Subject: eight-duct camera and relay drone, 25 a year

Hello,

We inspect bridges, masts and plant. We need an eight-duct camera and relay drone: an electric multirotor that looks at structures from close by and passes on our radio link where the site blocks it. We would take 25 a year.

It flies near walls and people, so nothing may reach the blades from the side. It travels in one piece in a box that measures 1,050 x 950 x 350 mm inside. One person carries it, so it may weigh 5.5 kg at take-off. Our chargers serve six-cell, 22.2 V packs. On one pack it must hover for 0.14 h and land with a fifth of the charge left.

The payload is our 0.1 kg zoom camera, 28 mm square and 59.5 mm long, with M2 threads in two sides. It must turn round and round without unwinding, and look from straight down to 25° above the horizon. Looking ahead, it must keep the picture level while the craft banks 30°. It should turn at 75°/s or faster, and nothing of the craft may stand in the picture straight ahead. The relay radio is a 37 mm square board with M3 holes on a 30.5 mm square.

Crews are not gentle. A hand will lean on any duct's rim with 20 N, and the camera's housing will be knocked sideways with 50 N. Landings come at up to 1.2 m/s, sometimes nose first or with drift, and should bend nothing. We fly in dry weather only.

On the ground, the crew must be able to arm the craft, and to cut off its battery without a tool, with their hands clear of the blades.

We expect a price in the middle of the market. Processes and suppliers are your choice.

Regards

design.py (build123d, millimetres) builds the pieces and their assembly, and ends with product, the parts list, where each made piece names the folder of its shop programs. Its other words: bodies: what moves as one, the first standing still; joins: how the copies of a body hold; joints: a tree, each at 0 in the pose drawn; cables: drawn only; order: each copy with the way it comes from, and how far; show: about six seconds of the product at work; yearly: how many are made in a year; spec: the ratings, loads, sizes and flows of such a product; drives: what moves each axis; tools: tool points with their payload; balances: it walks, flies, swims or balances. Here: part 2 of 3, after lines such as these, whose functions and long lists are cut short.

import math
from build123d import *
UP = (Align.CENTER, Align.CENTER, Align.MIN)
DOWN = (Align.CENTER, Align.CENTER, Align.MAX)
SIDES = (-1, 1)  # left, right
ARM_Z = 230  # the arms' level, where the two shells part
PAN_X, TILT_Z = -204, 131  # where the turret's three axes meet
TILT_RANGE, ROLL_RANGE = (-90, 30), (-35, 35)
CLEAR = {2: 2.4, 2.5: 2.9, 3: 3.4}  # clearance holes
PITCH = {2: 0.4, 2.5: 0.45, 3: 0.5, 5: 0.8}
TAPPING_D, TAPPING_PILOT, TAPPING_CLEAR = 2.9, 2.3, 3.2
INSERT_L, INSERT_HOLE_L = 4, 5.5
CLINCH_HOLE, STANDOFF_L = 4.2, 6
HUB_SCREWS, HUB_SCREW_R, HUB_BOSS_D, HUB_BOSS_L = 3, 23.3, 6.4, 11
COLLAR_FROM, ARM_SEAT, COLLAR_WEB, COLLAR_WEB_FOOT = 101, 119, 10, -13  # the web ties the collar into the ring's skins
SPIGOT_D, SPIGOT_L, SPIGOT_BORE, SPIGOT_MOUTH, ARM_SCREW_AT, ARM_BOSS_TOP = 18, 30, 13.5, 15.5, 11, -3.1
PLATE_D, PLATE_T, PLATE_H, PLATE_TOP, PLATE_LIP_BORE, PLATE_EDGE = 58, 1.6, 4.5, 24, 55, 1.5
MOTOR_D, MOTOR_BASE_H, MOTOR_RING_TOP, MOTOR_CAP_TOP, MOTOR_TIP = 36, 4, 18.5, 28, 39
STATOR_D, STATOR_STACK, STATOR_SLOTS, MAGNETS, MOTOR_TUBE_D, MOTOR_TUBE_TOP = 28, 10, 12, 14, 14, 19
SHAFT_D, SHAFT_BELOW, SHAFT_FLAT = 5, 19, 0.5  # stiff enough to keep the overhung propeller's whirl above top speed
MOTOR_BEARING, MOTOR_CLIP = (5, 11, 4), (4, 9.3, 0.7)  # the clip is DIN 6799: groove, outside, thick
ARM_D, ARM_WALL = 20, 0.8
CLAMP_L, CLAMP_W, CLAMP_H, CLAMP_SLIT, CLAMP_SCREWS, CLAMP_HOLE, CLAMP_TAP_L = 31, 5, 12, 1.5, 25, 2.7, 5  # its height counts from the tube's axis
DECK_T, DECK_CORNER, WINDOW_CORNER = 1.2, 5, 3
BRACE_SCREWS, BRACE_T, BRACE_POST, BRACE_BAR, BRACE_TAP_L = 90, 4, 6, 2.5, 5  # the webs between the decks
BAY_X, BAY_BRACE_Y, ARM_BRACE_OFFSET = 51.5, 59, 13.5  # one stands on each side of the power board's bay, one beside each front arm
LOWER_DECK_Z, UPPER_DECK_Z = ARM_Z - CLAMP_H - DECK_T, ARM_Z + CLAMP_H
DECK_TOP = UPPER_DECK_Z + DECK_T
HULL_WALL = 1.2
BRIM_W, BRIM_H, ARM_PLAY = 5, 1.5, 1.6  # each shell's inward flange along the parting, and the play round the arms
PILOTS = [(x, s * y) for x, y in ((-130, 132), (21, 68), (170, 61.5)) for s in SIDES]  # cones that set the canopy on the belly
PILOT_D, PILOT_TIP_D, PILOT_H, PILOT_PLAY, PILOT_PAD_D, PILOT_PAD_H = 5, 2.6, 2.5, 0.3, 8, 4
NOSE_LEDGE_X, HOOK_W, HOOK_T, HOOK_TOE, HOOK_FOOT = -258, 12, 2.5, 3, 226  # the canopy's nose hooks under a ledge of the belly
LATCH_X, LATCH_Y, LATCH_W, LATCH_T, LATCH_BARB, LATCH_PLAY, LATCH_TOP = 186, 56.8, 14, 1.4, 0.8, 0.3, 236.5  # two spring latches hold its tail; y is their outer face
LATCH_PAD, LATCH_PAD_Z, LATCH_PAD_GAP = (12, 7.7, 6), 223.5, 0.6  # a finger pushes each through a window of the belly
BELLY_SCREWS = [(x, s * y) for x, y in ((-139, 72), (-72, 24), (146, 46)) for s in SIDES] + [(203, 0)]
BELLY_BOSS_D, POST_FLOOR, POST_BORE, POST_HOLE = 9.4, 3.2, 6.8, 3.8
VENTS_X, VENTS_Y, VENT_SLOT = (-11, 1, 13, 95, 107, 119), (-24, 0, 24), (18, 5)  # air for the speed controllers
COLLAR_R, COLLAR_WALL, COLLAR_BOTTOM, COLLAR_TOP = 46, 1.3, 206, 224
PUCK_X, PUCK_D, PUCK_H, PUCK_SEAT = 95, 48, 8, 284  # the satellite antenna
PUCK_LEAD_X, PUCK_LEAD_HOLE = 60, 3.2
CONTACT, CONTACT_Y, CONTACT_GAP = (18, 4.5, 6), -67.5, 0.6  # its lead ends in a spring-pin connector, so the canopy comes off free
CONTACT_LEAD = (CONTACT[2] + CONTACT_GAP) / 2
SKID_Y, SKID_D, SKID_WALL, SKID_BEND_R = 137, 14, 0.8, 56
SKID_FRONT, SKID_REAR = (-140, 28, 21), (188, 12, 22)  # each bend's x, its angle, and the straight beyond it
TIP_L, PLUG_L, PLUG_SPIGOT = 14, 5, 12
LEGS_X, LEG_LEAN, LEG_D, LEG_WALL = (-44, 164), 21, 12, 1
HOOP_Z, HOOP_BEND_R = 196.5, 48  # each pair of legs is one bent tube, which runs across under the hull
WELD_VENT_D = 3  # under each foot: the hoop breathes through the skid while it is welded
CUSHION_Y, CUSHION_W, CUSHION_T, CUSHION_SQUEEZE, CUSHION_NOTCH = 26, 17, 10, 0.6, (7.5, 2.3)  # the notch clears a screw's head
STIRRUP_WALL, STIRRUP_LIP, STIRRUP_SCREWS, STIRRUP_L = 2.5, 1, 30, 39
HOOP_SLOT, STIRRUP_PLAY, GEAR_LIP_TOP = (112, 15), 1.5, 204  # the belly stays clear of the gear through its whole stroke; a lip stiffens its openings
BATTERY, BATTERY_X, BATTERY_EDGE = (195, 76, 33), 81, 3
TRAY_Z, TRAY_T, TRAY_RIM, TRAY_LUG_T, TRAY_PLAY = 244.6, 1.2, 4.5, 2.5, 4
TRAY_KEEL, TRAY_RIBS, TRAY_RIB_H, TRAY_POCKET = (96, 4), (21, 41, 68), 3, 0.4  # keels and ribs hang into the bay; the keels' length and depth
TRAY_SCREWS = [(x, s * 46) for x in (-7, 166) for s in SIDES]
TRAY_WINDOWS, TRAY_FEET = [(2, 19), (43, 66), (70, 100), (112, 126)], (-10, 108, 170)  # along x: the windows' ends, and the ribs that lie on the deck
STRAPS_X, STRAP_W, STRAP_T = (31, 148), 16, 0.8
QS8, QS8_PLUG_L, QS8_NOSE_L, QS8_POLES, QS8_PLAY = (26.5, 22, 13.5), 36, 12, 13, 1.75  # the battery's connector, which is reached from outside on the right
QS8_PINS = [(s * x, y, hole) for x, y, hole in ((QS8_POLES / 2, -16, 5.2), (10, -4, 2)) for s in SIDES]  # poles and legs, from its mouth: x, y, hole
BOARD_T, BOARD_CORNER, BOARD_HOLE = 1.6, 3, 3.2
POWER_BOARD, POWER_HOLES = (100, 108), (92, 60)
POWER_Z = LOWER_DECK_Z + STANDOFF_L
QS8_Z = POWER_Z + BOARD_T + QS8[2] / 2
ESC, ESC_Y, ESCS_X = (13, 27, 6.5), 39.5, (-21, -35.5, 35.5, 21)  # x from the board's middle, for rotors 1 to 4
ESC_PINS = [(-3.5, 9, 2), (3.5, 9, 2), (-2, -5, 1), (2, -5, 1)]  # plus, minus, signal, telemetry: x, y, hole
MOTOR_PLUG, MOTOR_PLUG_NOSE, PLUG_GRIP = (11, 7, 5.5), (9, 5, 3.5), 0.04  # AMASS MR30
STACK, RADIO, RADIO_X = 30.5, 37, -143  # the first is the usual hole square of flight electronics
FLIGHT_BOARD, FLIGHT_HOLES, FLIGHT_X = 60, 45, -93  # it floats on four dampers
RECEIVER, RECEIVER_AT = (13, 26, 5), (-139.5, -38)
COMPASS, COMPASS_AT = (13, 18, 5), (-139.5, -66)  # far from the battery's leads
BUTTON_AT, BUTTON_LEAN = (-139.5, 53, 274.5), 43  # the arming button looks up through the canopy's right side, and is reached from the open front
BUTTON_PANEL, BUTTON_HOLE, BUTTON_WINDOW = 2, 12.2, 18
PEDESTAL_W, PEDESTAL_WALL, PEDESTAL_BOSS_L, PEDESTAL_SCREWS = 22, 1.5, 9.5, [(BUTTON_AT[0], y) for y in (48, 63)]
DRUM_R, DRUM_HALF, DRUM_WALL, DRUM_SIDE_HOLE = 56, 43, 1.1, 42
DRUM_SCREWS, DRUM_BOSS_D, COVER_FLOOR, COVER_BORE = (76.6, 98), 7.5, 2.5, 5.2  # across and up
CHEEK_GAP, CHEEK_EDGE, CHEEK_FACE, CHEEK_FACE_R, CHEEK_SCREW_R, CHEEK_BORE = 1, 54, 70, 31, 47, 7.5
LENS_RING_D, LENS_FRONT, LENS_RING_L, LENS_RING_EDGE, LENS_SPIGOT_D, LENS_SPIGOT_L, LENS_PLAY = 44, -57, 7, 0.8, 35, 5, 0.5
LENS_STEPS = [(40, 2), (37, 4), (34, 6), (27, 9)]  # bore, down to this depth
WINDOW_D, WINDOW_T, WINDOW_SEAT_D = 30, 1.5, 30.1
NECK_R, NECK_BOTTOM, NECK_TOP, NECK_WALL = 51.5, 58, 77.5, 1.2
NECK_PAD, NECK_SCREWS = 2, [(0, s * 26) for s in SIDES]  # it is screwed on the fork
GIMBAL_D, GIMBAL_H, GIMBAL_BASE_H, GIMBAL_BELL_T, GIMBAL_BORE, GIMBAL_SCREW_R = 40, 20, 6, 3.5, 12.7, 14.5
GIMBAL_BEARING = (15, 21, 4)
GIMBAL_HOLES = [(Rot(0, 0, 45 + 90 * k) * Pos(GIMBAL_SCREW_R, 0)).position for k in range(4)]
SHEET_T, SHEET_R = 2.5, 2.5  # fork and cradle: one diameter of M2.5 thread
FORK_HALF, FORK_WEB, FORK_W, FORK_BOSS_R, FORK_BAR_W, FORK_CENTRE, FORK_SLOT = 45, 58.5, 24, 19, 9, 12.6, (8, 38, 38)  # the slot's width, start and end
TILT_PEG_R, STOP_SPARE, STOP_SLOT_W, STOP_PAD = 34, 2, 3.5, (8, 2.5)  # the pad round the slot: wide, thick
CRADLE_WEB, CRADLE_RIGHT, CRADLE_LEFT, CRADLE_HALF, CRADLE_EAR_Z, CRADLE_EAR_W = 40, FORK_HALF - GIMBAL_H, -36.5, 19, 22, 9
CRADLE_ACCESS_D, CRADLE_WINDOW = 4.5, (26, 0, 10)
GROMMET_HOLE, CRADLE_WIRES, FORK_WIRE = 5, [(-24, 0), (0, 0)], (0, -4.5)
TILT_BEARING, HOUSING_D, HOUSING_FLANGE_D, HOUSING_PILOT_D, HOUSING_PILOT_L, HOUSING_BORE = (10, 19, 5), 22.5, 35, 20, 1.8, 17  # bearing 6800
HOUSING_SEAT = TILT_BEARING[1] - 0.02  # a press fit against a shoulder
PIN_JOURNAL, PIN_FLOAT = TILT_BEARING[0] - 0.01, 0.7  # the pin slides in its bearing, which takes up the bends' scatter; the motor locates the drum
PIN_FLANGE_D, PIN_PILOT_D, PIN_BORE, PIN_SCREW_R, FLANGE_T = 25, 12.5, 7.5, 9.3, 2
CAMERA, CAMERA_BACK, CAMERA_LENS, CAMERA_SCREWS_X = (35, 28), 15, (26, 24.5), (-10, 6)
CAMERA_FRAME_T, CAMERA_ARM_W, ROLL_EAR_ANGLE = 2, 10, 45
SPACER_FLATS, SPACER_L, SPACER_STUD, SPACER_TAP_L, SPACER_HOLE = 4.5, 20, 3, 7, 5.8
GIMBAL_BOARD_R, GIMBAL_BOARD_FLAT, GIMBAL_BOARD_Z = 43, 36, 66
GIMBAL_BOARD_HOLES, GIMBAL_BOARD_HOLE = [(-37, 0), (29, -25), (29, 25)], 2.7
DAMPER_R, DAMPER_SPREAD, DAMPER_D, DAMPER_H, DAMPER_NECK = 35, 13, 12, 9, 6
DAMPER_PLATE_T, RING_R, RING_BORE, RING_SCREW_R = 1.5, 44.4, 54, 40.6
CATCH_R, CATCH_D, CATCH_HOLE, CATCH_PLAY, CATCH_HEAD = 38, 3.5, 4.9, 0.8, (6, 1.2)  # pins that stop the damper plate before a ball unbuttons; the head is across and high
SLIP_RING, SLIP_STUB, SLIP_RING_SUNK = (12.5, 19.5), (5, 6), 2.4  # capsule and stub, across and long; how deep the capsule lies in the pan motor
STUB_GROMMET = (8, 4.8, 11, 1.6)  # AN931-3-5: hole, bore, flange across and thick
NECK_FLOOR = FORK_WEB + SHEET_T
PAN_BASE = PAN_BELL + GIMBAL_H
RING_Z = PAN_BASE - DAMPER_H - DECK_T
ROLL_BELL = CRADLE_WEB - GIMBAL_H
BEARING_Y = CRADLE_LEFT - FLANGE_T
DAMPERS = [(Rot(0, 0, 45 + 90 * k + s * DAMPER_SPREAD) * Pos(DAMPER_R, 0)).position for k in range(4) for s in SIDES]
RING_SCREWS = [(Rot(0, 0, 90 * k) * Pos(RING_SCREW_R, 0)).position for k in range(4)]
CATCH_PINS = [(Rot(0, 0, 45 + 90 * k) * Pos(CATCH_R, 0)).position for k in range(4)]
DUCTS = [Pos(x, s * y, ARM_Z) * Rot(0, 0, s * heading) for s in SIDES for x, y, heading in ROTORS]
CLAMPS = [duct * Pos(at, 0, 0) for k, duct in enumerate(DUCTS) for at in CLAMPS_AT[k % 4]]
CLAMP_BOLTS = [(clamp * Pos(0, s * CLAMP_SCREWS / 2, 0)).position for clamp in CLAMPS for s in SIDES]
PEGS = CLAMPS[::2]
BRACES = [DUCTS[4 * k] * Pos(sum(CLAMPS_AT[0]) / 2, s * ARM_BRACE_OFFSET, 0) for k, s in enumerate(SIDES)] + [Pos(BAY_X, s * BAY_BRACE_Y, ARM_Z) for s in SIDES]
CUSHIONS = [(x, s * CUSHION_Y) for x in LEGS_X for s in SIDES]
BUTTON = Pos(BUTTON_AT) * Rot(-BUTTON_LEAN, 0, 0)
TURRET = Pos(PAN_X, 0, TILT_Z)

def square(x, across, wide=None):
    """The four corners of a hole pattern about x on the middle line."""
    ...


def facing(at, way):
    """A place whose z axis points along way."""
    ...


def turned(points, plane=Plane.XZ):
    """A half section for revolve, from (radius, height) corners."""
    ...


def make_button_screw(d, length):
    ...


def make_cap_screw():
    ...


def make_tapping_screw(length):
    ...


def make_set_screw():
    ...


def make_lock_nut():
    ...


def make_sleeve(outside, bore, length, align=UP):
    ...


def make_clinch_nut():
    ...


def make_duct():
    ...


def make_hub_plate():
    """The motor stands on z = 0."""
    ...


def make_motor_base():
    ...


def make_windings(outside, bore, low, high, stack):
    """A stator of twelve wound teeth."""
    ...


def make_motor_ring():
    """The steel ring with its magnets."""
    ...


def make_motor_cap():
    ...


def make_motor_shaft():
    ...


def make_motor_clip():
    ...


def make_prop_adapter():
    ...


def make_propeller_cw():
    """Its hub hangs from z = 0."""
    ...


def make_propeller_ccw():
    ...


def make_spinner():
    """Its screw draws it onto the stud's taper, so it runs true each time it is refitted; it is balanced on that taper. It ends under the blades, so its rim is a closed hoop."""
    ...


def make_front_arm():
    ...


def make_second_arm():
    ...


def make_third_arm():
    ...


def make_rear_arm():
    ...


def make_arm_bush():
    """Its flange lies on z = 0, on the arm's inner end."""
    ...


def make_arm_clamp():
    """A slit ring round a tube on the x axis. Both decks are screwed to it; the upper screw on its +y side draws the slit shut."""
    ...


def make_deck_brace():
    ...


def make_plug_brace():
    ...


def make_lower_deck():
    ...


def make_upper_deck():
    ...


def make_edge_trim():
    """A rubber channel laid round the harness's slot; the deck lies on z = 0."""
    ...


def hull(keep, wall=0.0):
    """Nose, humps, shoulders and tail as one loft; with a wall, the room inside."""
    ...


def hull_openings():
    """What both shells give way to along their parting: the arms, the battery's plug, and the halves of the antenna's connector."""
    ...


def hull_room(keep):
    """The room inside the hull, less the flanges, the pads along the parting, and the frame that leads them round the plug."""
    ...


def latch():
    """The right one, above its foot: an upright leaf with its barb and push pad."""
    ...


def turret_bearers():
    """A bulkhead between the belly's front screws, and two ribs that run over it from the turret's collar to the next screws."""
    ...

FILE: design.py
def gear_openings(grow=0.0):
    """The belly's openings for the hoops and their stirrups."""
    with BuildSketch() as openings:
        with Locations(*[(x, 0) for x in LEGS_X]):
            SlotOverall(*(size + 2 * grow for size in HOOP_SLOT), rotation=90)
        with Locations(*CUSHIONS):
            RectangleRounded(STIRRUP_L + 2 * (STIRRUP_PLAY + grow), CUSHION_T + 2 * (STIRRUP_LIP + STIRRUP_PLAY + grow), 3 + grow)
    return openings.sketch


def make_belly():
    ring_seat, leaf = TILT_Z + RING_Z, latch()
    with BuildPart() as room:
        add(hull_room(Keep.BOTTOM))
        add(turret_bearers(), mode=Mode.SUBTRACT)
        extrude(Pos(0, 0, GEAR_LIP_TOP) * gear_openings(HULL_WALL), -20, mode=Mode.SUBTRACT)
        with Locations(*[(x, y, LOWER_DECK_Z) for x, y in BELLY_SCREWS]):
            Cylinder(BELLY_BOSS_D / 2, 30, align=DOWN, mode=Mode.SUBTRACT)
        # the ledge for the canopy's hook, and the latches' feet
        with Locations((NOSE_LEDGE_X, 0, ARM_Z)):
            Box(20, 2 * HOOK_W, 2 * BRIM_H, align=(Align.MAX, Align.CENTER, Align.CENTER), mode=Mode.SUBTRACT)
        with Locations((LATCH_X, 0, LOWER_DECK_Z)), GridLocations(0, 2 * LATCH_Y - LATCH_T, 1, 2):
            Box(LATCH_W, LATCH_T, 20, align=DOWN, mode=Mode.SUBTRACT)
    with BuildPart() as belly:
        add(hull(Keep.BOTTOM))
        split(bisect_by=Plane.XY.offset(ARM_Z), keep=Keep.BOTTOM)
        add(room.part, mode=Mode.SUBTRACT)
        add(hull_openings(), mode=Mode.SUBTRACT)
        with Locations((LATCH_X, 0, LATCH_PAD_Z)):
            Box(LATCH_PAD[0] + 2 * LATCH_PAD_GAP, 3 * LATCH_Y, LATCH_PAD[2] + 2 * LATCH_PAD_GAP, mode=Mode.SUBTRACT)
        add([leaf, leaf.mirror(Plane.XZ)])
        # screws to the lower deck, the pilots' seats, and the way out of the connector's pocket
        with Locations(*[(x, y, LOWER_DECK_Z - POST_FLOOR) for x, y in BELLY_SCREWS]):
            Cylinder(POST_BORE / 2, 30, align=DOWN, mode=Mode.SUBTRACT)
            Cylinder(POST_HOLE / 2, POST_FLOOR + 1, align=UP, mode=Mode.SUBTRACT)
        with Locations(*[(x, y, ARM_Z) for x, y in PILOTS]):
            Cone(PILOT_TIP_D / 2, PILOT_D / 2 + PILOT_PLAY, PILOT_H + 2 * PILOT_PLAY, align=DOWN, mode=Mode.SUBTRACT)
        with Locations(facing((PUCK_LEAD_X, CONTACT_Y, ARM_Z - CONTACT_LEAD), (-1, 0, 0))):
            Cylinder(PUCK_LEAD_HOLE / 2, CONTACT[0], align=UP, mode=Mode.SUBTRACT)
        # the collar over the turret's neck, with seats for the damper ring
        with Locations((PAN_X, 0, COLLAR_BOTTOM)):
            Cylinder(COLLAR_R, COLLAR_TOP - COLLAR_BOTTOM, align=UP)
            Cylinder(COLLAR_R - COLLAR_WALL, ARM_Z - COLLAR_BOTTOM, align=UP, mode=Mode.SUBTRACT)
        with Locations(*[(PAN_X + p.X, p.Y, ring_seat) for p in RING_SCREWS]):
            Cylinder(4.8, INSERT_HOLE_L + 1.5, align=DOWN)
            Cylinder(1.75, INSERT_HOLE_L, align=DOWN, mode=Mode.SUBTRACT)
        # the vents, the openings for the gear, and room for the rear arms' screws
        with BuildSketch(Plane.XY.offset(LOWER_DECK_Z)):
            with Locations(*[(x, y) for x in VENTS_X for y in VENTS_Y]):
                SlotOverall(*VENT_SLOT, rotation=90)
            add(gear_openings())
        extrude(amount=-30, mode=Mode.SUBTRACT)
        with Locations(*[duct * Pos(ARM_SEAT + ARM_SCREW_AT, 0, -ARM_D / 2) for duct in DUCTS[3::4]]):
            Cylinder(POST_BORE / 2, POST_BORE, mode=Mode.SUBTRACT)
    return belly.part


# ================================================================ landing gear
def skid_end(bend, way):
    """The tube's end beyond a bend, on the skid's axis; z points out of the tube."""
    x, angle, straight = bend
    return Pos(x, 0, 0) * Rot(0, way * (90 - angle), 0) * Pos(0, 0, SKID_BEND_R * math.tan(math.radians(angle / 2)) + straight)


SKID_ENDS = skid_end(SKID_FRONT, -1), skid_end(SKID_REAR, 1)


def make_skid():
    with BuildPart() as skid:
        with BuildLine():
            FilletPolyline(SKID_ENDS[0].position, (SKID_FRONT[0], 0, 0), (SKID_REAR[0], 0, 0), SKID_ENDS[1].position, radius=SKID_BEND_R)
        with BuildSketch(Plane(SKID_ENDS[0])):
            Circle(SKID_D / 2)
            Circle(SKID_D / 2 - SKID_WALL, mode=Mode.SUBTRACT)
        sweep()
        with Locations(*[(x, 0, 0) for x in LEGS_X]):
            Cylinder(WELD_VENT_D / 2, SKID_D, align=UP, mode=Mode.SUBTRACT)
    return skid.part


def plug_spigot():
    """The hollow end that is glued into a skid."""
    r = SKID_D / 2 - SKID_WALL - 0.1
    return turned([(0, 0), (r, 0), (r, 0.5 - PLUG_SPIGOT), (r - 0.5, -PLUG_SPIGOT), (r - 1.6, -PLUG_SPIGOT), (r - 1.6, -1), (0, -1)])


def make_skid_tip():
    with BuildPart() as tip:
        for along, drop, radius in ((0, 0, SKID_D / 2), (0.5 * TIP_L, 1.7, 5.2), (0.85 * TIP_L, 3.3, 3.2), (TIP_L, 4, 1.4)):
            with BuildSketch(Plane.XY.offset(along)):
                with Locations((-drop, 0)):
                    Circle(radius)
        loft()
        revolve(plug_spigot(), Axis.Z)
    return tip.part


def make_skid_plug():
    with BuildPart() as plug:
        Cylinder(SKID_D / 2, PLUG_L, align=UP)
        fillet(plug.edges().sort_by(Axis.Z)[-1], PLUG_L - 0.5)
        revolve(plug_spigot(), Axis.Z)
    return plug.part


HOOP_CORNER = SKID_Y - (HOOP_Z - SKID_D / 2) * math.tan(math.radians(LEG_LEAN))  # where a leg's axis meets the top's


def make_leg_hoop():
    """Two legs and the tie between them, in the plane x = 0; both ends are coped to sit on the skids."""
    feet = [(0, s * SKID_Y, SKID_D / 2) for s in SIDES]
    with BuildPart() as hoop:
        with BuildLine() as path:
            FilletPolyline(feet[0], (0, -HOOP_CORNER, HOOP_Z), (0, HOOP_CORNER, HOOP_Z), feet[1], radius=HOOP_BEND_R)
        with BuildSketch(Plane(path.wire() ^ 0)):
            Circle(LEG_D / 2)
            Circle(LEG_D / 2 - LEG_WALL, mode=Mode.SUBTRACT)
        sweep()
        with Locations(*feet):
            Cylinder(SKID_D / 2, 2 * LEG_D, rotation=(0, 90, 0), mode=Mode.SUBTRACT)
    return hoop.part


def cushion_seat(inset, top):
    """A U about the hoop's axis, up to that height: the cushion's outline, less an inset."""
    with BuildSketch() as seat:
        Circle(CUSHION_W / 2 - inset)
        Rectangle(CUSHION_W - 2 * inset, top, align=(Align.CENTER, Align.MIN))
    return seat.sketch


def make_gear_cushion():
    """A rubber bush, flat on z = 0 and as it is cut: the stirrup squeezes it round the hoop, and its tall back takes the landing. It opens at the slit."""
    top = LOWER_DECK_Z - HOOP_Z + CUSHION_SQUEEZE
    with BuildPart() as cushion:
        with BuildSketch():
            add(cushion_seat(0, top))
            Circle((LEG_D - CUSHION_SQUEEZE) / 2, mode=Mode.SUBTRACT)
            Rectangle(CUSHION_SQUEEZE, CUSHION_W, align=(Align.CENTER, Align.MAX), mode=Mode.SUBTRACT)
            with Locations((0, top)):
                Rectangle(*CUSHION_NOTCH, align=(Align.CENTER, Align.MAX), mode=Mode.SUBTRACT)
        extrude(amount=CUSHION_T)
    return cushion.part


def make_stirrup():
    """About the hoop's axis, which lies along y; two lips keep the cushion in."""
    top, wide = LOWER_DECK_Z - HOOP_Z, CUSHION_T + 2 * STIRRUP_LIP
    with BuildPart() as stirrup:
        with BuildSketch(Plane.XZ) as outline:
            add(cushion_seat(-STIRRUP_WALL, top))
            with Locations((0, top)):
                Rectangle(STIRRUP_L, POST_FLOOR, align=(Align.CENTER, Align.MAX))
            fillet(outline.vertices().group_by(Axis.Y)[-2].sort_by(Axis.X)[1:3], 1)
            add(cushion_seat(STIRRUP_LIP, top), mode=Mode.SUBTRACT)
        extrude(amount=wide / 2, both=True)
        extrude(Plane.XZ * cushion_seat(0, top), CUSHION_T / 2, both=True, mode=Mode.SUBTRACT)
        with GridLocations(STIRRUP_SCREWS, 0, 2, 1):
            Cylinder(CLEAR[3] / 2, top, align=UP, mode=Mode.SUBTRACT)
    return stirrup.part


# ================================================================ battery and electronics
def make_battery_tray():
    """It bridges the power board's bay; its floor has a shallow pocket over each clamp screw, and keeps their heads off the pack."""
    length, width = BATTERY[0] + TRAY_PLAY, BATTERY[1] + TRAY_PLAY
    with BuildPart() as tray:
        with Locations((BATTERY_X, 0, TRAY_Z)):
            Box(length + 2 * TRAY_T, width + 2 * TRAY_T, TRAY_T + TRAY_RIM, align=UP)
        with Locations(*[(x, 0, DECK_TOP) for x in TRAY_FEET]):
            Box(2 * TRAY_T, width, TRAY_Z - DECK_TOP, align=UP)
        with Locations(*[(BATTERY_X, s * (width + TRAY_T) / 2, DECK_TOP) for s in SIDES]):
            Box(length + 2 * TRAY_T, TRAY_T, TRAY_Z - DECK_TOP, align=UP)
        with Locations(*[(BAY_X, s * (width + TRAY_T) / 2, DECK_TOP) for s in SIDES]):
            Box(TRAY_KEEL[0], TRAY_T, TRAY_KEEL[1], align=DOWN)
        with Locations(*[(x, 0, TRAY_Z) for x in TRAY_RIBS]):
            Box(TRAY_T, width, TRAY_RIB_H, align=DOWN)
        with BuildSketch(Plane.XY.offset(DECK_TOP)):
            for x, y in TRAY_SCREWS:
                with Locations((x, math.copysign(abs(y) - 2.5, y))):
                    SlotOverall(14, 9, rotation=90)
            with Locations(*TRAY_SCREWS):
                Circle(CLEAR[3] / 2, mode=Mode.SUBTRACT)
        extrude(amount=TRAY_LUG_T)
        with Locations((BATTERY_X, 0, TRAY_Z + TRAY_T)):
            Box(length, width, TRAY_RIM, align=UP, mode=Mode.SUBTRACT)
        with BuildSketch(Plane.XY.offset(DECK_TOP)):
            with Locations(*[(x, s * (BATTERY[1] + TRAY_PLAY / 2) / 2) for x in STRAPS_X for s in SIDES]):
                Rectangle(STRAP_W + 2, TRAY_PLAY / 2)
            for start, end in TRAY_WINDOWS:
                with Locations(((start + end) / 2, 0)), GridLocations(0, BATTERY[1] / 2 - 2, 1, 2):
                    RectangleRounded(end - start, BATTERY[1] / 2 - 8, 4)
        extrude(amount=TRAY_Z + TRAY_T - DECK_TOP, mode=Mode.SUBTRACT)
        with Locations(*[(p.X, p.Y, DECK_TOP) for p in CLAMP_BOLTS if abs(p.X - BATTERY_X) < length / 2 and abs(p.Y) < width / 2]):
            Cylinder(POST_BORE / 2, TRAY_Z + TRAY_POCKET - DECK_TOP, align=UP, mode=Mode.SUBTRACT)
    return tray.part


def make_battery():
    with BuildPart() as battery:
        Box(*BATTERY, align=UP)
        fillet(battery.edges().group_by(Axis.Z)[-1], BATTERY_EDGE)
    return battery.part


def make_strap():
    """Drawn tight round the battery and the tray's floor, from whose underside z counts."""
    _, width, high = BATTERY
    with BuildPart() as strap:
        with BuildSketch(Plane.YZ) as loop:
            Rectangle(width, high + TRAY_T, align=(Align.CENTER, Align.MIN))
            fillet(loop.vertices().group_by(Axis.Y)[-1], BATTERY_EDGE)
            inside = loop.sketch_local
            offset(amount=STRAP_T)
            add(inside, mode=Mode.SUBTRACT)
        extrude(amount=STRAP_W / 2, both=True)
    return strap.part


def qs8_nose(grip=0.0):
    """The keyed nose of a QS8, on the mating face y = 0."""
    with BuildSketch(Plane.XZ) as nose:
        Rectangle(QS8[0] - 3, QS8[2] - 3 + grip)
        chamfer(nose.vertices().group_by(Axis.X)[-1], 3)
    return nose.sketch


def make_battery_socket():
    """Its mouth is y = 0; it lies on the power board."""
    with BuildPart() as socket:
        Box(*QS8, align=(Align.CENTER, Align.MAX, Align.CENTER))
        extrude(qs8_nose(), QS8_NOSE_L + 0.5, mode=Mode.SUBTRACT)
        for x, y, hole in QS8_PINS:
            with Locations((x, y, -QS8[2] / 2)):
                Cylinder(hole / 2 - 0.1, BOARD_T + 1, align=DOWN)
    return socket.part


def make_battery_plug():
    with BuildPart() as plug:
        Box(QS8[0], QS8_PLUG_L, QS8[2], align=(Align.CENTER, Align.MIN, Align.CENTER))
        fillet(plug.edges().filter_by(Axis.Y), 3)
        with Locations((0, QS8_PLUG_L - 8, 0)), GridLocations(QS8[0] + 1, 3.5, 2, 4):
            Cylinder(1.1, QS8[2], mode=Mode.SUBTRACT)
        extrude(qs8_nose(PLUG_GRIP), QS8_NOSE_L)
    return plug.part


ESCS = [Pos(x, s * ESC_Y, BOARD_T) * Rot(0, 0, 90 - 90 * s) for s in SIDES for x in ESCS_X]  # on the power board, sockets toward the middle


def make_power_board():
    with BuildPart() as board:
        with BuildSketch():
            RectangleRounded(*POWER_BOARD, BOARD_CORNER)
            with GridLocations(*POWER_HOLES, 2, 2):
                Circle(BOARD_HOLE / 2, mode=Mode.SUBTRACT)
            for x, y, hole in QS8_PINS:
                with Locations((x, POWER_BOARD[1] / 2 + y)):
                    Circle(hole / 2, mode=Mode.SUBTRACT)
            for x, y, hole in ESC_PINS:
                with Locations(*[tuple((esc * Pos(x, y)).position)[:2] for esc in ESCS]):
                    Circle(hole / 2, mode=Mode.SUBTRACT)
        extrude(amount=BOARD_T)
    return board.part


def make_speed_controller():
    with BuildPart() as esc:
        Box(*ESC, align=UP)
        with BuildSketch(Plane.XY.offset(ESC[2])):
            with Locations((0, 4)), GridLocations(2.4, 0, 4, 1):
                Rectangle(1.2, 17)
        extrude(amount=-1.5, mode=Mode.SUBTRACT)
        with Locations((0, (MOTOR_PLUG_NOSE[1] - ESC[1]) / 2, ESC[2] / 2)):
            Box(*MOTOR_PLUG_NOSE, mode=Mode.SUBTRACT)
        for x, y, hole in ESC_PINS:
            with Locations((x, y)):
                Cylinder(hole / 2 - 0.1, BOARD_T + 1, align=DOWN)
    return esc.part


def make_motor_plug():
    """In the speed controller's coordinates."""
    with BuildPart() as plug:
        with Locations((0, -(ESC[1] + MOTOR_PLUG[1]) / 2, ESC[2] / 2)):
            Box(*MOTOR_PLUG)
        fillet(plug.edges().filter_by(Axis.Y), 1.5)
        with Locations((0, (MOTOR_PLUG_NOSE[1] - ESC[1]) / 2, ESC[2] / 2)):
            Box(*MOTOR_PLUG_NOSE[:2], MOTOR_PLUG_NOSE[2] + PLUG_GRIP)
    return plug.part


def make_flight_board():
    with BuildPart() as board:
        with BuildSketch():
            RectangleRounded(FLIGHT_BOARD, FLIGHT_BOARD, BOARD_CORNER)
            with GridLocations(FLIGHT_HOLES, FLIGHT_HOLES, 2, 2):
                Circle(DAMPER_NECK / 2, mode=Mode.SUBTRACT)
        extrude(amount=BOARD_T)
    return board.part


def make_radio():
    """A board with a finned sink and two upright aerials."""
    with BuildPart() as radio:
        with BuildSketch():
            RectangleRounded(RADIO, RADIO, BOARD_CORNER)
            with GridLocations(STACK, STACK, 2, 2):
                Circle(BOARD_HOLE / 2, mode=Mode.SUBTRACT)
        extrude(amount=BOARD_T)
        Box(RADIO - 2, 22, 10, align=UP)
        with Locations((0, 0, 5)), GridLocations(0, 3.4, 1, 6):
            Box(RADIO, 2, 5, align=UP, mode=Mode.SUBTRACT)
        with GridLocations(0, STACK, 1, 2):
            Cylinder(2, 24, align=UP)
        with Locations((0, 0, 24)), GridLocations(0, STACK, 1, 2):
            Cylinder(6, 12, align=UP)
    return radio.part


def make_receiver():
    with BuildPart() as receiver:
        Box(*RECEIVER, align=UP)
        fillet(receiver.edges().filter_by(Axis.Z), 1.5)
        with Locations((0, -RECEIVER[1] / 2 + 3, 0)):
            Cylinder(1.5, 24, align=UP)
    return receiver.part


def make_compass():
    with BuildPart() as compass:
        Box(*COMPASS, align=UP)
        fillet(compass.edges().filter_by(Axis.Z), 1.5)
    return compass.part


def make_satellite_receiver():
    with BuildPart() as puck:
        Cylinder(PUCK_D / 2, PUCK_H, align=UP)
        fillet(puck.edges().sort_by(Axis.Z)[-1], 1.5)
    return puck.part


def make_canopy_contact():
    """The half with the pads; z = 0 is the hull's parting."""
    with BuildPart() as contact:
        with BuildSketch(Plane.XY.offset(CONTACT_GAP / 2)):
            SlotOverall(*CONTACT[:2])
        extrude(amount=CONTACT[2])
    return contact.part


def make_belly_contact():
    """The half with the spring pins, which are drawn pressed in."""
    with BuildPart() as contact:
        with BuildSketch(Plane.XY.offset(-CONTACT_GAP / 2)):
            SlotOverall(*CONTACT[:2])
        extrude(amount=-CONTACT[2])
        with GridLocations(2.5, 0, 4, 1):
            Cylinder(0.45, CONTACT_GAP)
    return contact.part


def make_button_pedestal():
    """A leaning panel on a wall and a gusset; it stands on the upper deck."""
    x, foot = BUTTON_AT[0], DECK_TOP
    high, low = ((BUTTON * Pos(0, s * (PEDESTAL_W - 1) / 2, -BUTTON_PANEL / 2)).position for s in SIDES)
    inner = PEDESTAL_SCREWS[0][1]
    with BuildPart() as pedestal:
        with Locations(BUTTON):
            Box(PEDESTAL_W, PEDESTAL_W + 1, BUTTON_PANEL, align=DOWN)
            Cylinder(BUTTON_HOLE / 2, BUTTON_PANEL, align=DOWN, mode=Mode.SUBTRACT)
        with Locations((x, low.Y, foot)):
            Box(PEDESTAL_W, PEDESTAL_WALL, low.Z - foot, align=UP)
        with BuildSketch(Plane.YZ.offset(x + PEDESTAL_W / 2)):
            Polygon((inner, foot), (low.Y, foot), (low.Y, low.Z), (high.Y, high.Z), align=None)
        extrude(amount=-PEDESTAL_WALL)
        with Locations((x, (inner + low.Y) / 2, foot)):
            Box(PEDESTAL_W, low.Y - inner, PEDESTAL_WALL, align=UP)
        with Locations(*[(*at, foot) for at in PEDESTAL_SCREWS]):
            Cylinder(HUB_BOSS_D / 2, PEDESTAL_BOSS_L, align=UP)
            Cylinder(TAPPING_PILOT / 2, PEDESTAL_BOSS_L, align=UP, mode=Mode.SUBTRACT)
    return pedestal.part


def make_arming_button():
    with BuildPart() as body:
        revolve(turned([(0, -18), (5, -18), (5, -12), (6, -12), (6, 0), (7, 0), (7, 0.7), (6.2, 1.5), (4.6, 1.5), (4.6, -2.6), (0, -2.6)]), Axis.Z)
        with Locations((0, 0, -18)), GridLocations(5, 4, 2, 2):
            Box(0.5, 2.2, 5, align=DOWN)
    return body.part


def make_button_cap():
    with BuildPart() as cap:
        with Locations((0, 0, -1)):
            Cylinder(4.5, 2.8, align=UP)
        fillet(cap.edges().sort_by(Axis.Z)[-1], 0.25)
    return cap.part


def make_button_nut():
    with BuildPart() as nut:
        with BuildSketch(Plane.XY.offset(-BUTTON_PANEL)):
            RegularPolygon(7, 6, major_radius=False)
            Circle(6.04, mode=Mode.SUBTRACT)
        extrude(amount=-3)
    return nut.part


# ================================================================ turret
def make_damper_ring():
    with BuildPart() as ring:
        with BuildSketch():
            Circle(RING_R)
            Circle(RING_BORE / 2, mode=Mode.SUBTRACT)
            with Locations(*DAMPERS):
                Circle(DAMPER_NECK / 2, mode=Mode.SUBTRACT)
            with Locations(*CATCH_PINS):
                Circle(CLEAR[2] / 2, mode=Mode.SUBTRACT)
            with Locations(*RING_SCREWS):
                Circle(CLEAR[2.5] / 2, mode=Mode.SUBTRACT)
        extrude(amount=DECK_T)
    return ring.part


def make_damper_plate():
    with BuildPart() as plate:
        with BuildSketch() as outline:
            with PolarLocations(0, 2, 45, 180):
                RectangleRounded(2 * CATCH_R + 10, 28, 6)
            fillet(outline.vertices().sort_by_distance((0, 0, 0))[:4], 6)
            Circle(STUB_GROMMET[0] / 2, mode=Mode.SUBTRACT)
            with Locations(*DAMPERS):
                Circle(DAMPER_NECK / 2, mode=Mode.SUBTRACT)
            with Locations(*GIMBAL_HOLES):
                Circle(CLEAR[2.5] / 2, mode=Mode.SUBTRACT)
            with Locations(*CATCH_PINS):
                Circle(CATCH_HOLE / 2, mode=Mode.SUBTRACT)
            with PolarLocations(25, 4, 45):
                Circle(4, mode=Mode.SUBTRACT)
        extrude(amount=DAMPER_PLATE_T)
    return plate.part


def make_catch_pin():
    """It stands on the damper ring at z = 0, and its head stays just clear of the damper plate; a slot holds it while its screw is driven."""
    across, high = CATCH_HEAD
    under = DAMPER_H + DAMPER_PLATE_T + CATCH_PLAY
    with BuildPart() as pin:
        Cylinder(CATCH_D / 2, under, align=UP)
        with Locations((0, 0, under)):
            Cylinder(across / 2, high, align=UP)
        with Locations((0, 0, under + high)):
            Box(2 * across, 0.8, high / 2, align=DOWN, mode=Mode.SUBTRACT)
        Cylinder(1, BRACE_TAP_L, align=UP, mode=Mode.SUBTRACT)
        Cylinder((2 - PITCH[2]) / 2, BRACE_TAP_L + 1.5, align=UP, mode=Mode.SUBTRACT)
    return pin.part


def make_damper():
    """A hollow ball between two grooves; it stands on the ring at z = 0."""
    neck, head, top = DAMPER_NECK / 2, DAMPER_NECK / 2 + 1.2, DAMPER_H + DAMPER_PLATE_T
    with BuildPart() as damper:
        with BuildSketch(Plane.XZ):
            with BuildLine():
                Polyline((head, 0), (neck, 0), (neck, -DECK_T), (head, -DECK_T), (neck + 0.3, -DECK_T - 1.5), (1.5, -DECK_T - 1.5), (1.5, top + 1.5),
                         (neck + 0.3, top + 1.5), (head, top), (neck, top), (neck, DAMPER_H), (head, DAMPER_H))
                ThreePointArc((head, 0), (DAMPER_D / 2, DAMPER_H / 2), (head, DAMPER_H))
            make_face()
            with Locations((1.5, DAMPER_H / 2)):
                Circle(3, mode=Mode.SUBTRACT)
        revolve(axis=Axis.Z)
    return damper.part


def make_gimbal_base():
    """Its mounting face is z = 0; the encoder lies in its foot."""
    bore, outside, wide = GIMBAL_BEARING
    with BuildPart() as base:
        Cylinder(GIMBAL_D / 2, GIMBAL_BASE_H, align=UP)
        Cylinder(outside / 2 + 1, GIMBAL_H - GIMBAL_BELL_T - 0.5, align=UP)
        Hole(outside / 2 - 1)
        with Locations((0, 0, 2), (0, 0, GIMBAL_H - GIMBAL_BELL_T - 0.5 - wide)):
            Cylinder(outside / 2, wide, align=UP, mode=Mode.SUBTRACT)
        with Locations(*GIMBAL_HOLES):
            Cylinder(1.25, 4.5, align=UP, mode=Mode.SUBTRACT)
    return base.part


def make_gimbal_bell():
    skirt, under = GIMBAL_BASE_H + 0.5, GIMBAL_H - GIMBAL_BELL_T
    with BuildPart() as bell:
        revolve(turned([(GIMBAL_BORE / 2, 1.5), (GIMBAL_BEARING[0] / 2, 1.5), (GIMBAL_BEARING[0] / 2, under), (17.8, under), (17.8, skirt), (GIMBAL_D / 2, skirt),
                        (GIMBAL_D / 2, GIMBAL_H - 0.8), (GIMBAL_D / 2 - 0.8, GIMBAL_H), (GIMBAL_BORE / 2, GIMBAL_H)]), Axis.Z)
        with Locations(*GIMBAL_HOLES):
            Hole(1.25)
    return bell.part


def make_slip_ring():
    """In the pan motor's coordinates: the capsule turns with the hollow shaft, in which it is bonded."""
    with BuildPart() as capsule:
        with Locations((0, 0, SLIP_RING_SUNK)):
            Cylinder(SLIP_RING[0] / 2, SLIP_RING[1], align=UP)
            chamfer(capsule.edges().filter_by(GeomType.CIRCLE), 0.4)
            Cylinder(SLIP_STUB[0] / 2 + 0.1, SLIP_STUB[1], align=UP, mode=Mode.SUBTRACT)
    return capsule.part


def make_slip_rotor():
    """Its stub stands up through the damper plate, where a grommet keeps it from turning and lets it float."""
    with BuildPart() as rotor:
        with Locations((0, 0, SLIP_RING_SUNK - 0.1)):
            Cylinder(SLIP_STUB[0] / 2, 2 * SLIP_STUB[1])
    return rotor.part


def make_stub_grommet():
    """In the damper plate, which lies on z = 0; it grips the slip ring's stub."""
    hole, bore, flange, thick = STUB_GROMMET
    with BuildPart() as grommet:
        with Locations((0, 0, -thick / 2), (0, 0, DAMPER_PLATE_T + thick / 2)):
            Cylinder(flange / 2, thick)
        fillet(grommet.edges().filter_by(GeomType.CIRCLE), 0.6)
        Cylinder(hole / 2, DAMPER_PLATE_T, align=UP)
        Hole(bore / 2)
    return grommet.part


def make_spacer():
    """Its stud points down from z = 0."""
    with BuildPart() as spacer:
        with BuildSketch():
            RegularPolygon(SPACER_FLATS / 2, 6, major_radius=False)
        extrude(amount=SPACER_L)
        Cylinder(1.25, SPACER_STUD, align=DOWN)
        with Locations((0, 0, SPACER_L)):
            Hole(1.25, SPACER_TAP_L)
    return spacer.part


def channel(plane, inside, legs, half):
    """A bent U, sketched on the plane: the legs' inner faces (two x), from their ends to the web's inner face (two y)."""
    (left, right), (end, web) = inside, legs
    with BuildPart() as sheet:
        for grow, mode in ((SHEET_T, Mode.ADD), (0, Mode.SUBTRACT)):
            with BuildSketch(plane) as side:
                Polygon((left - grow, end), (right + grow, end), (right + grow, web + grow), (left - grow, web + grow), align=None)
                fillet(side.vertices().group_by(Axis.Y)[-1], SHEET_R + grow)
            extrude(amount=half, both=True, mode=mode)
    return sheet.part


def fork_leg():
    """A leg's outline about the tilt axis, with the bar that carries the cheek."""
    with BuildSketch() as leg:
        Rectangle(FORK_W, FORK_WEB - SHEET_R, align=(Align.CENTER, Align.MIN))
        Circle(FORK_BOSS_R)
        SlotCenterToCenter(2 * CHEEK_SCREW_R, FORK_BAR_W)
    return leg.sketch


def fork_holes(side):
    """The holes of one leg as (x, z, diameter): those that are cut, and those that are tapped M2.5."""
    cut = [(0, 0, FORK_CENTRE)] if side < 0 else [(*FORK_WIRE, GROMMET_HOLE)] + [(p.X, p.Y, CLEAR[2.5]) for p in GIMBAL_HOLES]
    tapped = [(s * CHEEK_SCREW_R, 0, 2.5) for s in SIDES] + [(x, z, 2.5) for x, z in ((0, PIN_SCREW_R), (0, -PIN_SCREW_R), (TILT_PEG_R, 0)) if side < 0]
    return cut, tapped

def make_fork():
    slot, start, end = FORK_SLOT
    with BuildPart() as fork:
        add(channel(Plane.YZ, (-FORK_HALF, FORK_HALF), (0, FORK_WEB), FORK_W / 2))
        with Locations((0, 0, FORK_WEB)):
            Cylinder(FORK_BOSS_R, SHEET_T, align=UP)
            with Locations(*GIMBAL_HOLES):
                Cylinder(CLEAR[2.5] / 2, SHEET_T, align=UP, mode=Mode.SUBTRACT)
            Cylinder(FORK_CENTRE / 2, SHEET_T, align=UP, mode=Mode.SUBTRACT)
            with Locations(*NECK_SCREWS):
                Cylinder(1.25, SHEET_T, align=UP, mode=Mode.SUBTRACT)
        for side in SIDES:
            middle = Plane.XZ.offset(-side * (FORK_HALF + SHEET_T / 2))
            extrude(middle * fork_leg(), SHEET_T / 2, both=True)
            with BuildSketch(middle):
                for x, z, d in sum(fork_holes(side), []):
                    with Locations((x, z)):
                        Circle(d / 2)
            extrude(amount=SHEET_T, both=True, mode=Mode.SUBTRACT)
            # the wires' slot runs through the bend
            with Locations((0, side * (start + 10), end)):
                Box(slot, 20, 30, align=UP, mode=Mode.SUBTRACT)
    return fork.part


def cradle_holes(face):
    """The holes of the web (y, z) or of a leg (x, z), with their diameters: those that are cut, and those that are tapped M2.5."""
    if face == "left":
        return [(0, 0, HOUSING_PILOT_D + 0.1), CRADLE_WINDOW] + [(p.X, p.Y, CRADLE_ACCESS_D) for p in GIMBAL_HOLES], [(0, s * GIMBAL_SCREW_R, 2.5) for s in SIDES]
    motor = [(p.X, p.Y, CLEAR[2.5]) for p in GIMBAL_HOLES]
    if face == "right":
        return motor + [(0, 0, GIMBAL_BORE), CRADLE_WINDOW], []
    return motor + [(*at, GROMMET_HOLE) for at in CRADLE_WIRES], [(0, s * CRADLE_EAR_Z, 2.5) for s in SIDES]


def make_cradle():
    with BuildPart() as cradle:
        add(channel(Plane(x_dir=(0, 1, 0), z_dir=(0, 0, -1), origin=(0, 0, 0)), (CRADLE_LEFT + SHEET_T, CRADLE_RIGHT - SHEET_T), (0, CRADLE_WEB), CRADLE_HALF))
        for face, middle in (("left", Plane.XZ.offset(-CRADLE_LEFT - SHEET_T / 2)), ("right", Plane.XZ.offset(SHEET_T / 2 - CRADLE_RIGHT)), ("web", Plane.YZ.offset(CRADLE_WEB + SHEET_T / 2))):
            with BuildSketch(middle):
                SlotCenterToCenter(2 * CRADLE_EAR_Z, CRADLE_EAR_W, rotation=90) if face == "web" else Circle(CRADLE_HALF)
            extrude(amount=SHEET_T / 2, both=True)
            with BuildSketch(middle):
                for u, z, d in sum(cradle_holes(face), []):
                    with Locations((u, z)):
                        Circle(d / 2)
            extrude(amount=SHEET_T, both=True, mode=Mode.SUBTRACT)
    return cradle.part


def make_bearing_housing():
    """Its flange lies on z = 0, on the cradle's left leg."""
    seat, top = HOUSING_SEAT / 2, FLANGE_T + TILT_BEARING[2]
    with BuildPart() as housing:
        revolve(turned([(HOUSING_BORE / 2, -HOUSING_PILOT_L), (HOUSING_PILOT_D / 2 - 0.3, -HOUSING_PILOT_L), (HOUSING_PILOT_D / 2, 0.3 - HOUSING_PILOT_L), (HOUSING_PILOT_D / 2, 0),
                        (HOUSING_FLANGE_D / 2, 0), (HOUSING_FLANGE_D / 2, FLANGE_T), (HOUSING_D / 2, FLANGE_T), (HOUSING_D / 2, top), (seat + 0.3, top), (seat, top - 0.3),
                        (seat, FLANGE_T), (HOUSING_BORE / 2, FLANGE_T)]), Axis.Z)
        with PolarLocations(GIMBAL_SCREW_R, 2):
            Hole(CLEAR[2.5] / 2)
    return housing.part


PIN_SHOULDER = FORK_HALF + SHEET_T + BEARING_Y - TILT_BEARING[2] - PIN_FLOAT  # from the fork's outer face
PIN_L = PIN_SHOULDER + TILT_BEARING[2] + 2 * PIN_FLOAT


def make_tilt_pin():
    """Its flange lies on z = 0, on the fork's left leg."""
    journal = PIN_JOURNAL / 2
    with BuildPart() as pin:
        revolve(turned([(PIN_BORE / 2, -PIN_L), (journal - 0.4, -PIN_L), (journal, 0.4 - PIN_L), (journal, -PIN_SHOULDER), (PIN_PILOT_D / 2 - 0.3, -PIN_SHOULDER), (PIN_PILOT_D / 2, 0.3 - PIN_SHOULDER),
                        (PIN_PILOT_D / 2, 0), (PIN_FLANGE_D / 2, 0), (PIN_FLANGE_D / 2, FLANGE_T), (PIN_BORE / 2 + 0.5, FLANGE_T), (PIN_BORE / 2, FLANGE_T - 0.5)]), Axis.Z)
        with PolarLocations(PIN_SCREW_R, 2):
            Hole(CLEAR[2.5] / 2)
    return pin.part


def make_wire_bush():
    """It lines the hollow pin; its flange lies on z = 0."""
    bore, outside = PIN_BORE / 2 - 1, PIN_BORE / 2 - 0.15
    with BuildPart() as bush:
        revolve(turned([(bore, -PIN_L - FLANGE_T), (outside, -PIN_L - FLANGE_T), (outside, 0), (outside + 1.2, 0), (outside + 1.2, 1), (bore + 0.5, 1), (bore, 0.4)]), Axis.Z)
    return bush.part


def make_grommet():
    """In a sheet that lies on z = 0."""
    hole = GROMMET_HOLE / 2
    with BuildPart() as grommet:
        revolve(turned([(hole - 1, -1), (hole + 0.5, -1), (hole + 1, 0), (hole, 0), (hole, SHEET_T), (hole + 1, SHEET_T), (hole + 0.5, SHEET_T + 1), (hole - 1, SHEET_T + 1)]), Axis.Z)
    return grommet.part


def make_camera():
    length, side = CAMERA
    with BuildPart() as camera:
        with BuildSketch(Plane.YZ.offset(CAMERA_BACK)):
            RectangleRounded(side, side, 3)
        extrude(amount=-length)
        with BuildSketch(Plane.YZ.offset(CAMERA_BACK - length)):
            Circle(CAMERA_LENS[0] / 2)
        extrude(amount=-CAMERA_LENS[1])
        with Locations((CAMERA_BACK - length - CAMERA_LENS[1], 0, 0)):
            Cone(CAMERA_LENS[0] / 2 - 2, 5, 3, rotation=(0, 90, 0), align=UP, mode=Mode.SUBTRACT)
        with Locations(*[facing((x, s * side / 2, 0), (0, s, 0)) for x in CAMERA_SCREWS_X for s in SIDES]):
            Hole(1, 4)
    return camera.part


def make_camera_frame():
    """On the roll motor's bell; its two ears meet the stop posts just past the roll's range."""
    side = CAMERA[1] / 2
    with BuildPart() as frame:
        with BuildSketch(Plane.YZ.offset(ROLL_BELL)):
            Circle(FORK_BOSS_R)
            with PolarLocations(CRADLE_EAR_Z - 3.5, 2, 90 + ROLL_EAR_ANGLE, 360 - 4 * ROLL_EAR_ANGLE):
                SlotOverall(8, 4.5)
            Circle(GIMBAL_BORE / 2, mode=Mode.SUBTRACT)
            with Locations(*GIMBAL_HOLES):
                Circle(CLEAR[2.5] / 2, mode=Mode.SUBTRACT)
        extrude(amount=-CAMERA_FRAME_T)
        for s in SIDES:
            with BuildSketch(Plane.XZ.offset(-s * (side + CAMERA_FRAME_T / 2))):
                with Locations((CAMERA_SCREWS_X[0], 0)):
                    Circle(CAMERA_ARM_W / 2)
                    Rectangle(ROLL_BELL - 1 - CAMERA_SCREWS_X[0], CAMERA_ARM_W, align=(Align.MIN, Align.CENTER))
                with Locations(*[(x, 0) for x in CAMERA_SCREWS_X]):
                    Circle(CLEAR[2] / 2, mode=Mode.SUBTRACT)
            extrude(amount=CAMERA_FRAME_T / 2, both=True)
    return frame.part


def drum():
    """The closed drum with its bosses, before it is parted at x = 0."""
    with BuildLine() as stop:
        CenterArc((0, 0), TILT_PEG_R, TILT_RANGE[0] - STOP_SPARE, TILT_RANGE[1] - TILT_RANGE[0] + 2 * STOP_SPARE)
    with BuildPart() as room:
        Cylinder(DRUM_R - DRUM_WALL, 2 * (DRUM_HALF - DRUM_WALL), rotation=(90, 0, 0))
        with BuildSketch(Plane.XZ.offset(DRUM_HALF)):
            SlotArc(stop.edge(), STOP_PAD[0])
        extrude(amount=-STOP_PAD[1], mode=Mode.SUBTRACT)
        with BuildSketch(Plane.YZ):
            with GridLocations(*DRUM_SCREWS, 2, 2):
                Circle(DRUM_BOSS_D / 2)
        extrude(amount=DRUM_R, both=True, mode=Mode.SUBTRACT)
        with Locations(*[(CRADLE_WEB + SHEET_T, 0, s * CRADLE_EAR_Z) for s in SIDES]):
            Cylinder(DRUM_BOSS_D / 2, 20, rotation=(0, 90, 0), align=UP, mode=Mode.SUBTRACT)
        with Locations((LENS_FRONT + LENS_RING_L + 2, 0, 0)):
            Cylinder((LENS_RING_D + LENS_PLAY) / 2 + DRUM_WALL, 20, rotation=(0, 90, 0), align=DOWN, mode=Mode.SUBTRACT)
    with BuildPart() as shell:
        Cylinder(DRUM_R, 2 * DRUM_HALF, rotation=(90, 0, 0))
        chamfer(shell.edges().filter_by(GeomType.CIRCLE), 0.4)
        add(room.part, mode=Mode.SUBTRACT)
        Cylinder(DRUM_SIDE_HOLE / 2, 3 * DRUM_HALF, rotation=(90, 0, 0), mode=Mode.SUBTRACT)
        # the slot for the tilt stop's peg
        with BuildSketch(Plane.XZ.offset(DRUM_HALF)):
            SlotArc(stop.edge(), STOP_SLOT_W)
        extrude(amount=-STOP_PAD[1], mode=Mode.SUBTRACT)
    return shell.part


def make_drum_front():
    with BuildPart() as cover:
        add(drum())
        split(bisect_by=Plane.YZ, keep=Keep.BOTTOM)
        with Locations((LENS_FRONT + LENS_RING_L, 0, 0)):
            Cylinder((LENS_RING_D + LENS_PLAY) / 2, 20, rotation=(0, 90, 0), align=DOWN, mode=Mode.SUBTRACT)
            Cylinder((LENS_SPIGOT_D + LENS_PLAY) / 2, 20, rotation=(0, 90, 0), mode=Mode.SUBTRACT)
        with BuildSketch(Plane.YZ):
            with GridLocations(*DRUM_SCREWS, 2, 2):
                Circle(1.75)
        extrude(amount=-INSERT_HOLE_L, mode=Mode.SUBTRACT)
        # two lips centre the rear cover
        inside = DRUM_R - DRUM_WALL
        with BuildSketch(Plane.XZ):
            for s in SIDES:
                with BuildLine():
                    Polyline(*[(x, s * (inside + z)) for x, z in ((-5, -1.5), (3, -1.5), (3, -0.5), (-0.2, -0.2), (-0.6, 0.4), (-5, 0.2))], close=True)
                make_face()
        extrude(amount=DRUM_SCREWS[0] / 2 - DRUM_BOSS_D, both=True)
    return cover.part


DRUM_BOLTS = [(COVER_FLOOR, y, z) for y, z in square(0, *DRUM_SCREWS)]
COVER_BOLTS = [(CRADLE_WEB + SHEET_T + COVER_FLOOR, 0, s * CRADLE_EAR_Z) for s in SIDES]  # they run on, as the roll's stop posts


def make_drum_rear():
    with BuildPart() as cover:
        add(drum())
        split(bisect_by=Plane.YZ, keep=Keep.TOP)
        with Locations(*[facing(at, (1, 0, 0)) for at in DRUM_BOLTS + COVER_BOLTS]):
            Cylinder(COVER_BORE / 2, DRUM_R, align=UP, mode=Mode.SUBTRACT)
            Cylinder(CLEAR[2.5] / 2, COVER_FLOOR, align=DOWN, mode=Mode.SUBTRACT)
    return cover.part


def make_lens_ring():
    """Its face is z = 0; the steps shade the lens."""
    back = LENS_RING_L + LENS_SPIGOT_L
    bore = [(d / 2, -z) for (d, depth), start in zip(LENS_STEPS, [0] + [depth for _, depth in LENS_STEPS]) for z in (start, depth)]
    with BuildPart() as ring:
        revolve(turned(bore + [(WINDOW_SEAT_D / 2, -LENS_STEPS[-1][1]), (WINDOW_SEAT_D / 2, 0.3 - back), (WINDOW_SEAT_D / 2 + 0.3, -back), (LENS_SPIGOT_D / 2 - 0.4, -back), (LENS_SPIGOT_D / 2, 0.4 - back),
                               (LENS_SPIGOT_D / 2, -LENS_RING_L), (LENS_RING_D / 2, -LENS_RING_L), (LENS_RING_D / 2, -LENS_RING_EDGE), (LENS_RING_D / 2 - LENS_RING_EDGE, 0)]), Axis.Z)
    return ring.part


def make_window():
    with BuildPart() as window:
        Cylinder(WINDOW_D / 2, WINDOW_T, align=DOWN)
    return window.part


def make_cheek():
    """The right one; the left is the same piece, turned about z."""
    edge, seat = DRUM_HALF + CHEEK_GAP, FORK_HALF + SHEET_T
    with BuildPart() as room:
        revolve(turned([(0, edge), (DRUM_R - DRUM_WALL, edge), (DRUM_R - DRUM_WALL, CHEEK_EDGE - 0.7), (CHEEK_FACE_R - 0.4, CHEEK_FACE - DRUM_WALL), (0, CHEEK_FACE - DRUM_WALL)], Plane.XY), Axis.Y)
        with Locations(*[facing((s * CHEEK_SCREW_R, seat, 0), (0, 1, 0)) for s in SIDES]):
            Cylinder(CHEEK_BORE / 2 + DRUM_WALL, 30, align=UP, mode=Mode.SUBTRACT)
    with BuildPart() as cheek:
        with BuildSketch() as section:
            Polygon((0, edge), (DRUM_R, edge), (DRUM_R, CHEEK_EDGE), (CHEEK_FACE_R, CHEEK_FACE), (0, CHEEK_FACE), align=None)
            fillet([v for v in section.vertices() if v.X > 0 and v.Y > edge], 2)
        revolve(axis=Axis.Y)
        add(room.part, mode=Mode.SUBTRACT)
        with Locations(*[facing((s * CHEEK_SCREW_R, seat + COVER_FLOOR, 0), (0, 1, 0)) for s in SIDES]):
            Cylinder(CHEEK_BORE / 2, 30, align=UP, mode=Mode.SUBTRACT)
            Cylinder(CLEAR[2.5] / 2, COVER_FLOOR, align=DOWN, mode=Mode.SUBTRACT)
        # the fork's leg and the wires come in at the top
        with Locations((0, edge, DRUM_R)):
            Box(FORK_W + 1.5, 2 * (seat + 2 - edge), 10, mode=Mode.SUBTRACT)
    return cheek.part


def make_neck():
    outside = [(NECK_R - 1, NECK_BOTTOM), (NECK_R - 1, 66.5), (NECK_R - 2.5, 67.5), (NECK_R - 2.5, 69), (NECK_R, 70.5), (NECK_R, 74.5), (NECK_R - 2.5, NECK_TOP)]
    inside = [(r - NECK_WALL, z + lift) for (r, z), lift in zip(outside, (0, -0.7, -0.7, 0.7, 0.7, -0.5, 0))]
    with BuildPart() as neck:
        revolve(turned(outside + inside[::-1]), Axis.Z)
        with Locations((0, 0, NECK_FLOOR)):
            Cylinder(NECK_R - 1.5, NECK_WALL, align=UP)
            Cylinder(FORK_CENTRE / 2 - 0.2, NECK_PAD, align=DOWN)  # a pilot in the fork's centre hole
            Hole(FORK_CENTRE / 2 - 0.2 - NECK_WALL)
            with Locations(*NECK_SCREWS):
                Cylinder(4, NECK_PAD, align=UP)
                Hole(CLEAR[2.5] / 2)
            with Locations(*GIMBAL_BOARD_HOLES):
                Cylinder(3.75, GIMBAL_BOARD_Z - NECK_FLOOR, align=UP)
                Hole(1.75)
            with Locations(*GIMBAL_HOLES):
                Hole(SPACER_HOLE / 2)
        with BuildSketch(Plane.XY.offset(NECK_FLOOR)):
            with GridLocations(0, 2 * FORK_HALF - 4, 1, 2):  # the leads go down to the fork's legs
                SlotOverall(11.5, 9, rotation=90)
        extrude(amount=NECK_WALL, mode=Mode.SUBTRACT)
    return neck.part


def make_gimbal_board():
    with BuildPart() as board:
        with BuildSketch():
            Circle(GIMBAL_BOARD_R)
            Rectangle(2 * GIMBAL_BOARD_R + 2, 2 * GIMBAL_BOARD_FLAT, mode=Mode.INTERSECT)
            with Locations(*GIMBAL_HOLES):
                Circle(SPACER_HOLE / 2, mode=Mode.SUBTRACT)
            with Locations(*GIMBAL_BOARD_HOLES):
                Circle(GIMBAL_BOARD_HOLE / 2, mode=Mode.SUBTRACT)
        extrude(amount=BOARD_T)
    return board.part


# ================================================================ places of the copies
FLIP = Rot(180, 0, 0)
MOTORS = [duct * Pos(0, 0, PLATE_TOP) for duct in DUCTS]
SKIDS = [Pos(0, s * SKID_Y, SKID_D / 2) for s in SIDES]
POWER = Pos(BAY_X, 0, POWER_Z)
INLET = Pos(BAY_X, POWER_BOARD[1] / 2, QS8_Z)
FLIGHT = Pos(FLIGHT_X, 0, DECK_TOP + DAMPER_H)
UPRIGHT = Rot(90, 0, 0)  # stands a flat piece up, its z along -y
GIMBALS = [TURRET * Pos(0, 0, PAN_BASE) * FLIP, TURRET * Pos(0, FORK_HALF, 0) * Rot(90, 0, 0), TURRET * Pos(CRADLE_WEB, 0, 0) * Rot(0, -90, 0)]  # pan, tilt, roll
LEFT = Rot(90, 0, 0) * Rot(0, 0, 90)  # z to the craft's left, x up
LENS = TURRET * Pos(LENS_FRONT, 0, 0) * Rot(0, -90, 0)


def on_base(motor, thick):
    """Four screws through that thickness into a gimbal motor's base."""
    return [motor * Pos(p.X, p.Y, -thick) * FLIP for p in GIMBAL_HOLES]


def on_bell(motor, thick):
    """Four screws through that thickness into a gimbal motor's bell."""
    return [motor * Pos(p.X, p.Y, GIMBAL_H + thick) for p in GIMBAL_HOLES]


if __name__ == "__main__":
    duct, hub_plate, adapter, spinner = make_duct(), make_hub_plate(), make_prop_adapter(), make_spinner()
    motor_base, motor_ring, motor_cap, motor_shaft, motor_clip = make_motor_base(), make_motor_ring(), make_motor_cap(), make_motor_shaft(), make_motor_clip()
    motor_windings = make_windings(STATOR_D, MOTOR_TUBE_D, MOTOR_BASE_H + 0.8, MOTOR_RING_TOP, STATOR_STACK)
    motor_bearing = make_sleeve(MOTOR_BEARING[1], SHAFT_D + 0.06, MOTOR_BEARING[2])
    propeller_ccw, propeller_cw = make_propeller_ccw(), make_propeller_cw()
    arms = make_front_arm(), make_second_arm(), make_third_arm(), make_rear_arm()
    clamp, skid, skid_tip, skid_plug = make_arm_clamp(), make_skid(), make_skid_tip(), make_skid_plug()
    hoop, cushion, stirrup = make_leg_hoop(), make_gear_cushion(), make_stirrup()
    deck_brace, arm_bush, grommet = make_deck_brace(), make_arm_bush(), make_grommet()
    esc, motor_plug, strap, damper, cheek = make_speed_controller(), make_motor_plug(), make_strap(), make_damper(), make_cheek()
    gimbal_base, gimbal_bell = make_gimbal_base(), make_gimbal_bell()
    gimbal_windings = make_windings(35, GIMBAL_BEARING[1] + 2, GIMBAL_BASE_H + 0.5, GIMBAL_H - GIMBAL_BELL_T - 0.5, 6)
    gimbal_bearing = make_sleeve(GIMBAL_BEARING[1], GIMBAL_BEARING[0] + 0.06, GIMBAL_BEARING[2])
    spacer, standoff, clinch_nut = make_spacer(), make_sleeve(CLINCH_HOLE, 3, STANDOFF_L), make_clinch_nut()
    small_insert, prop_nut, catch_pin = make_sleeve(3.5, 2.5, INSERT_L, DOWN), make_lock_nut(), make_catch_pin()
    m2_5 = {length: make_button_screw(2.5, length) for length in (5, 6, 8, 20, 30)}
    m3 = {length: make_button_screw(3, length) for length in (5, 6)}
    plate_screw, arm_screw, set_screw, cap_screw = make_tapping_screw(9.5), make_tapping_screw(6.5), make_set_screw(), make_cap_screw()
    assembly = Compound(children=[
        Pos(0, 0, LOWER_DECK_Z) * make_lower_deck(),  # Lower deck-1
        Pos(0, 0, UPPER_DECK_Z) * make_upper_deck(),  # Upper deck-1
        Pos(0, 0, UPPER_DECK_Z) * make_edge_trim(),  # Edge trim-1
        *[place * clamp for place in CLAMPS],  # Arm clamp
        *[Pos(p.X, p.Y, LOWER_DECK_Z) * FLIP * m2_5[5] for p in CLAMP_BOLTS],  # Clamp screw
        *[Pos(p.X, p.Y, DECK_TOP) * m2_5[5] for p in CLAMP_BOLTS[0::2]],  # Clamp screw
        *[Pos(p.X, p.Y, DECK_TOP) * m2_5[20] for p in CLAMP_BOLTS[1::2]],  # Pinch screw
        *[place * Pos(0, 0, CLAMP_H + DECK_T) * cap_screw for place in PEGS],  # Peg screw
        *[place * Pos(0, BRACE_T / 2, 0) * UPRIGHT * deck_brace for place in BRACES[:3]],  # Deck brace
        BRACES[3] * Pos(0, BRACE_T / 2, 0) * UPRIGHT * make_plug_brace(),  # Plug brace-1
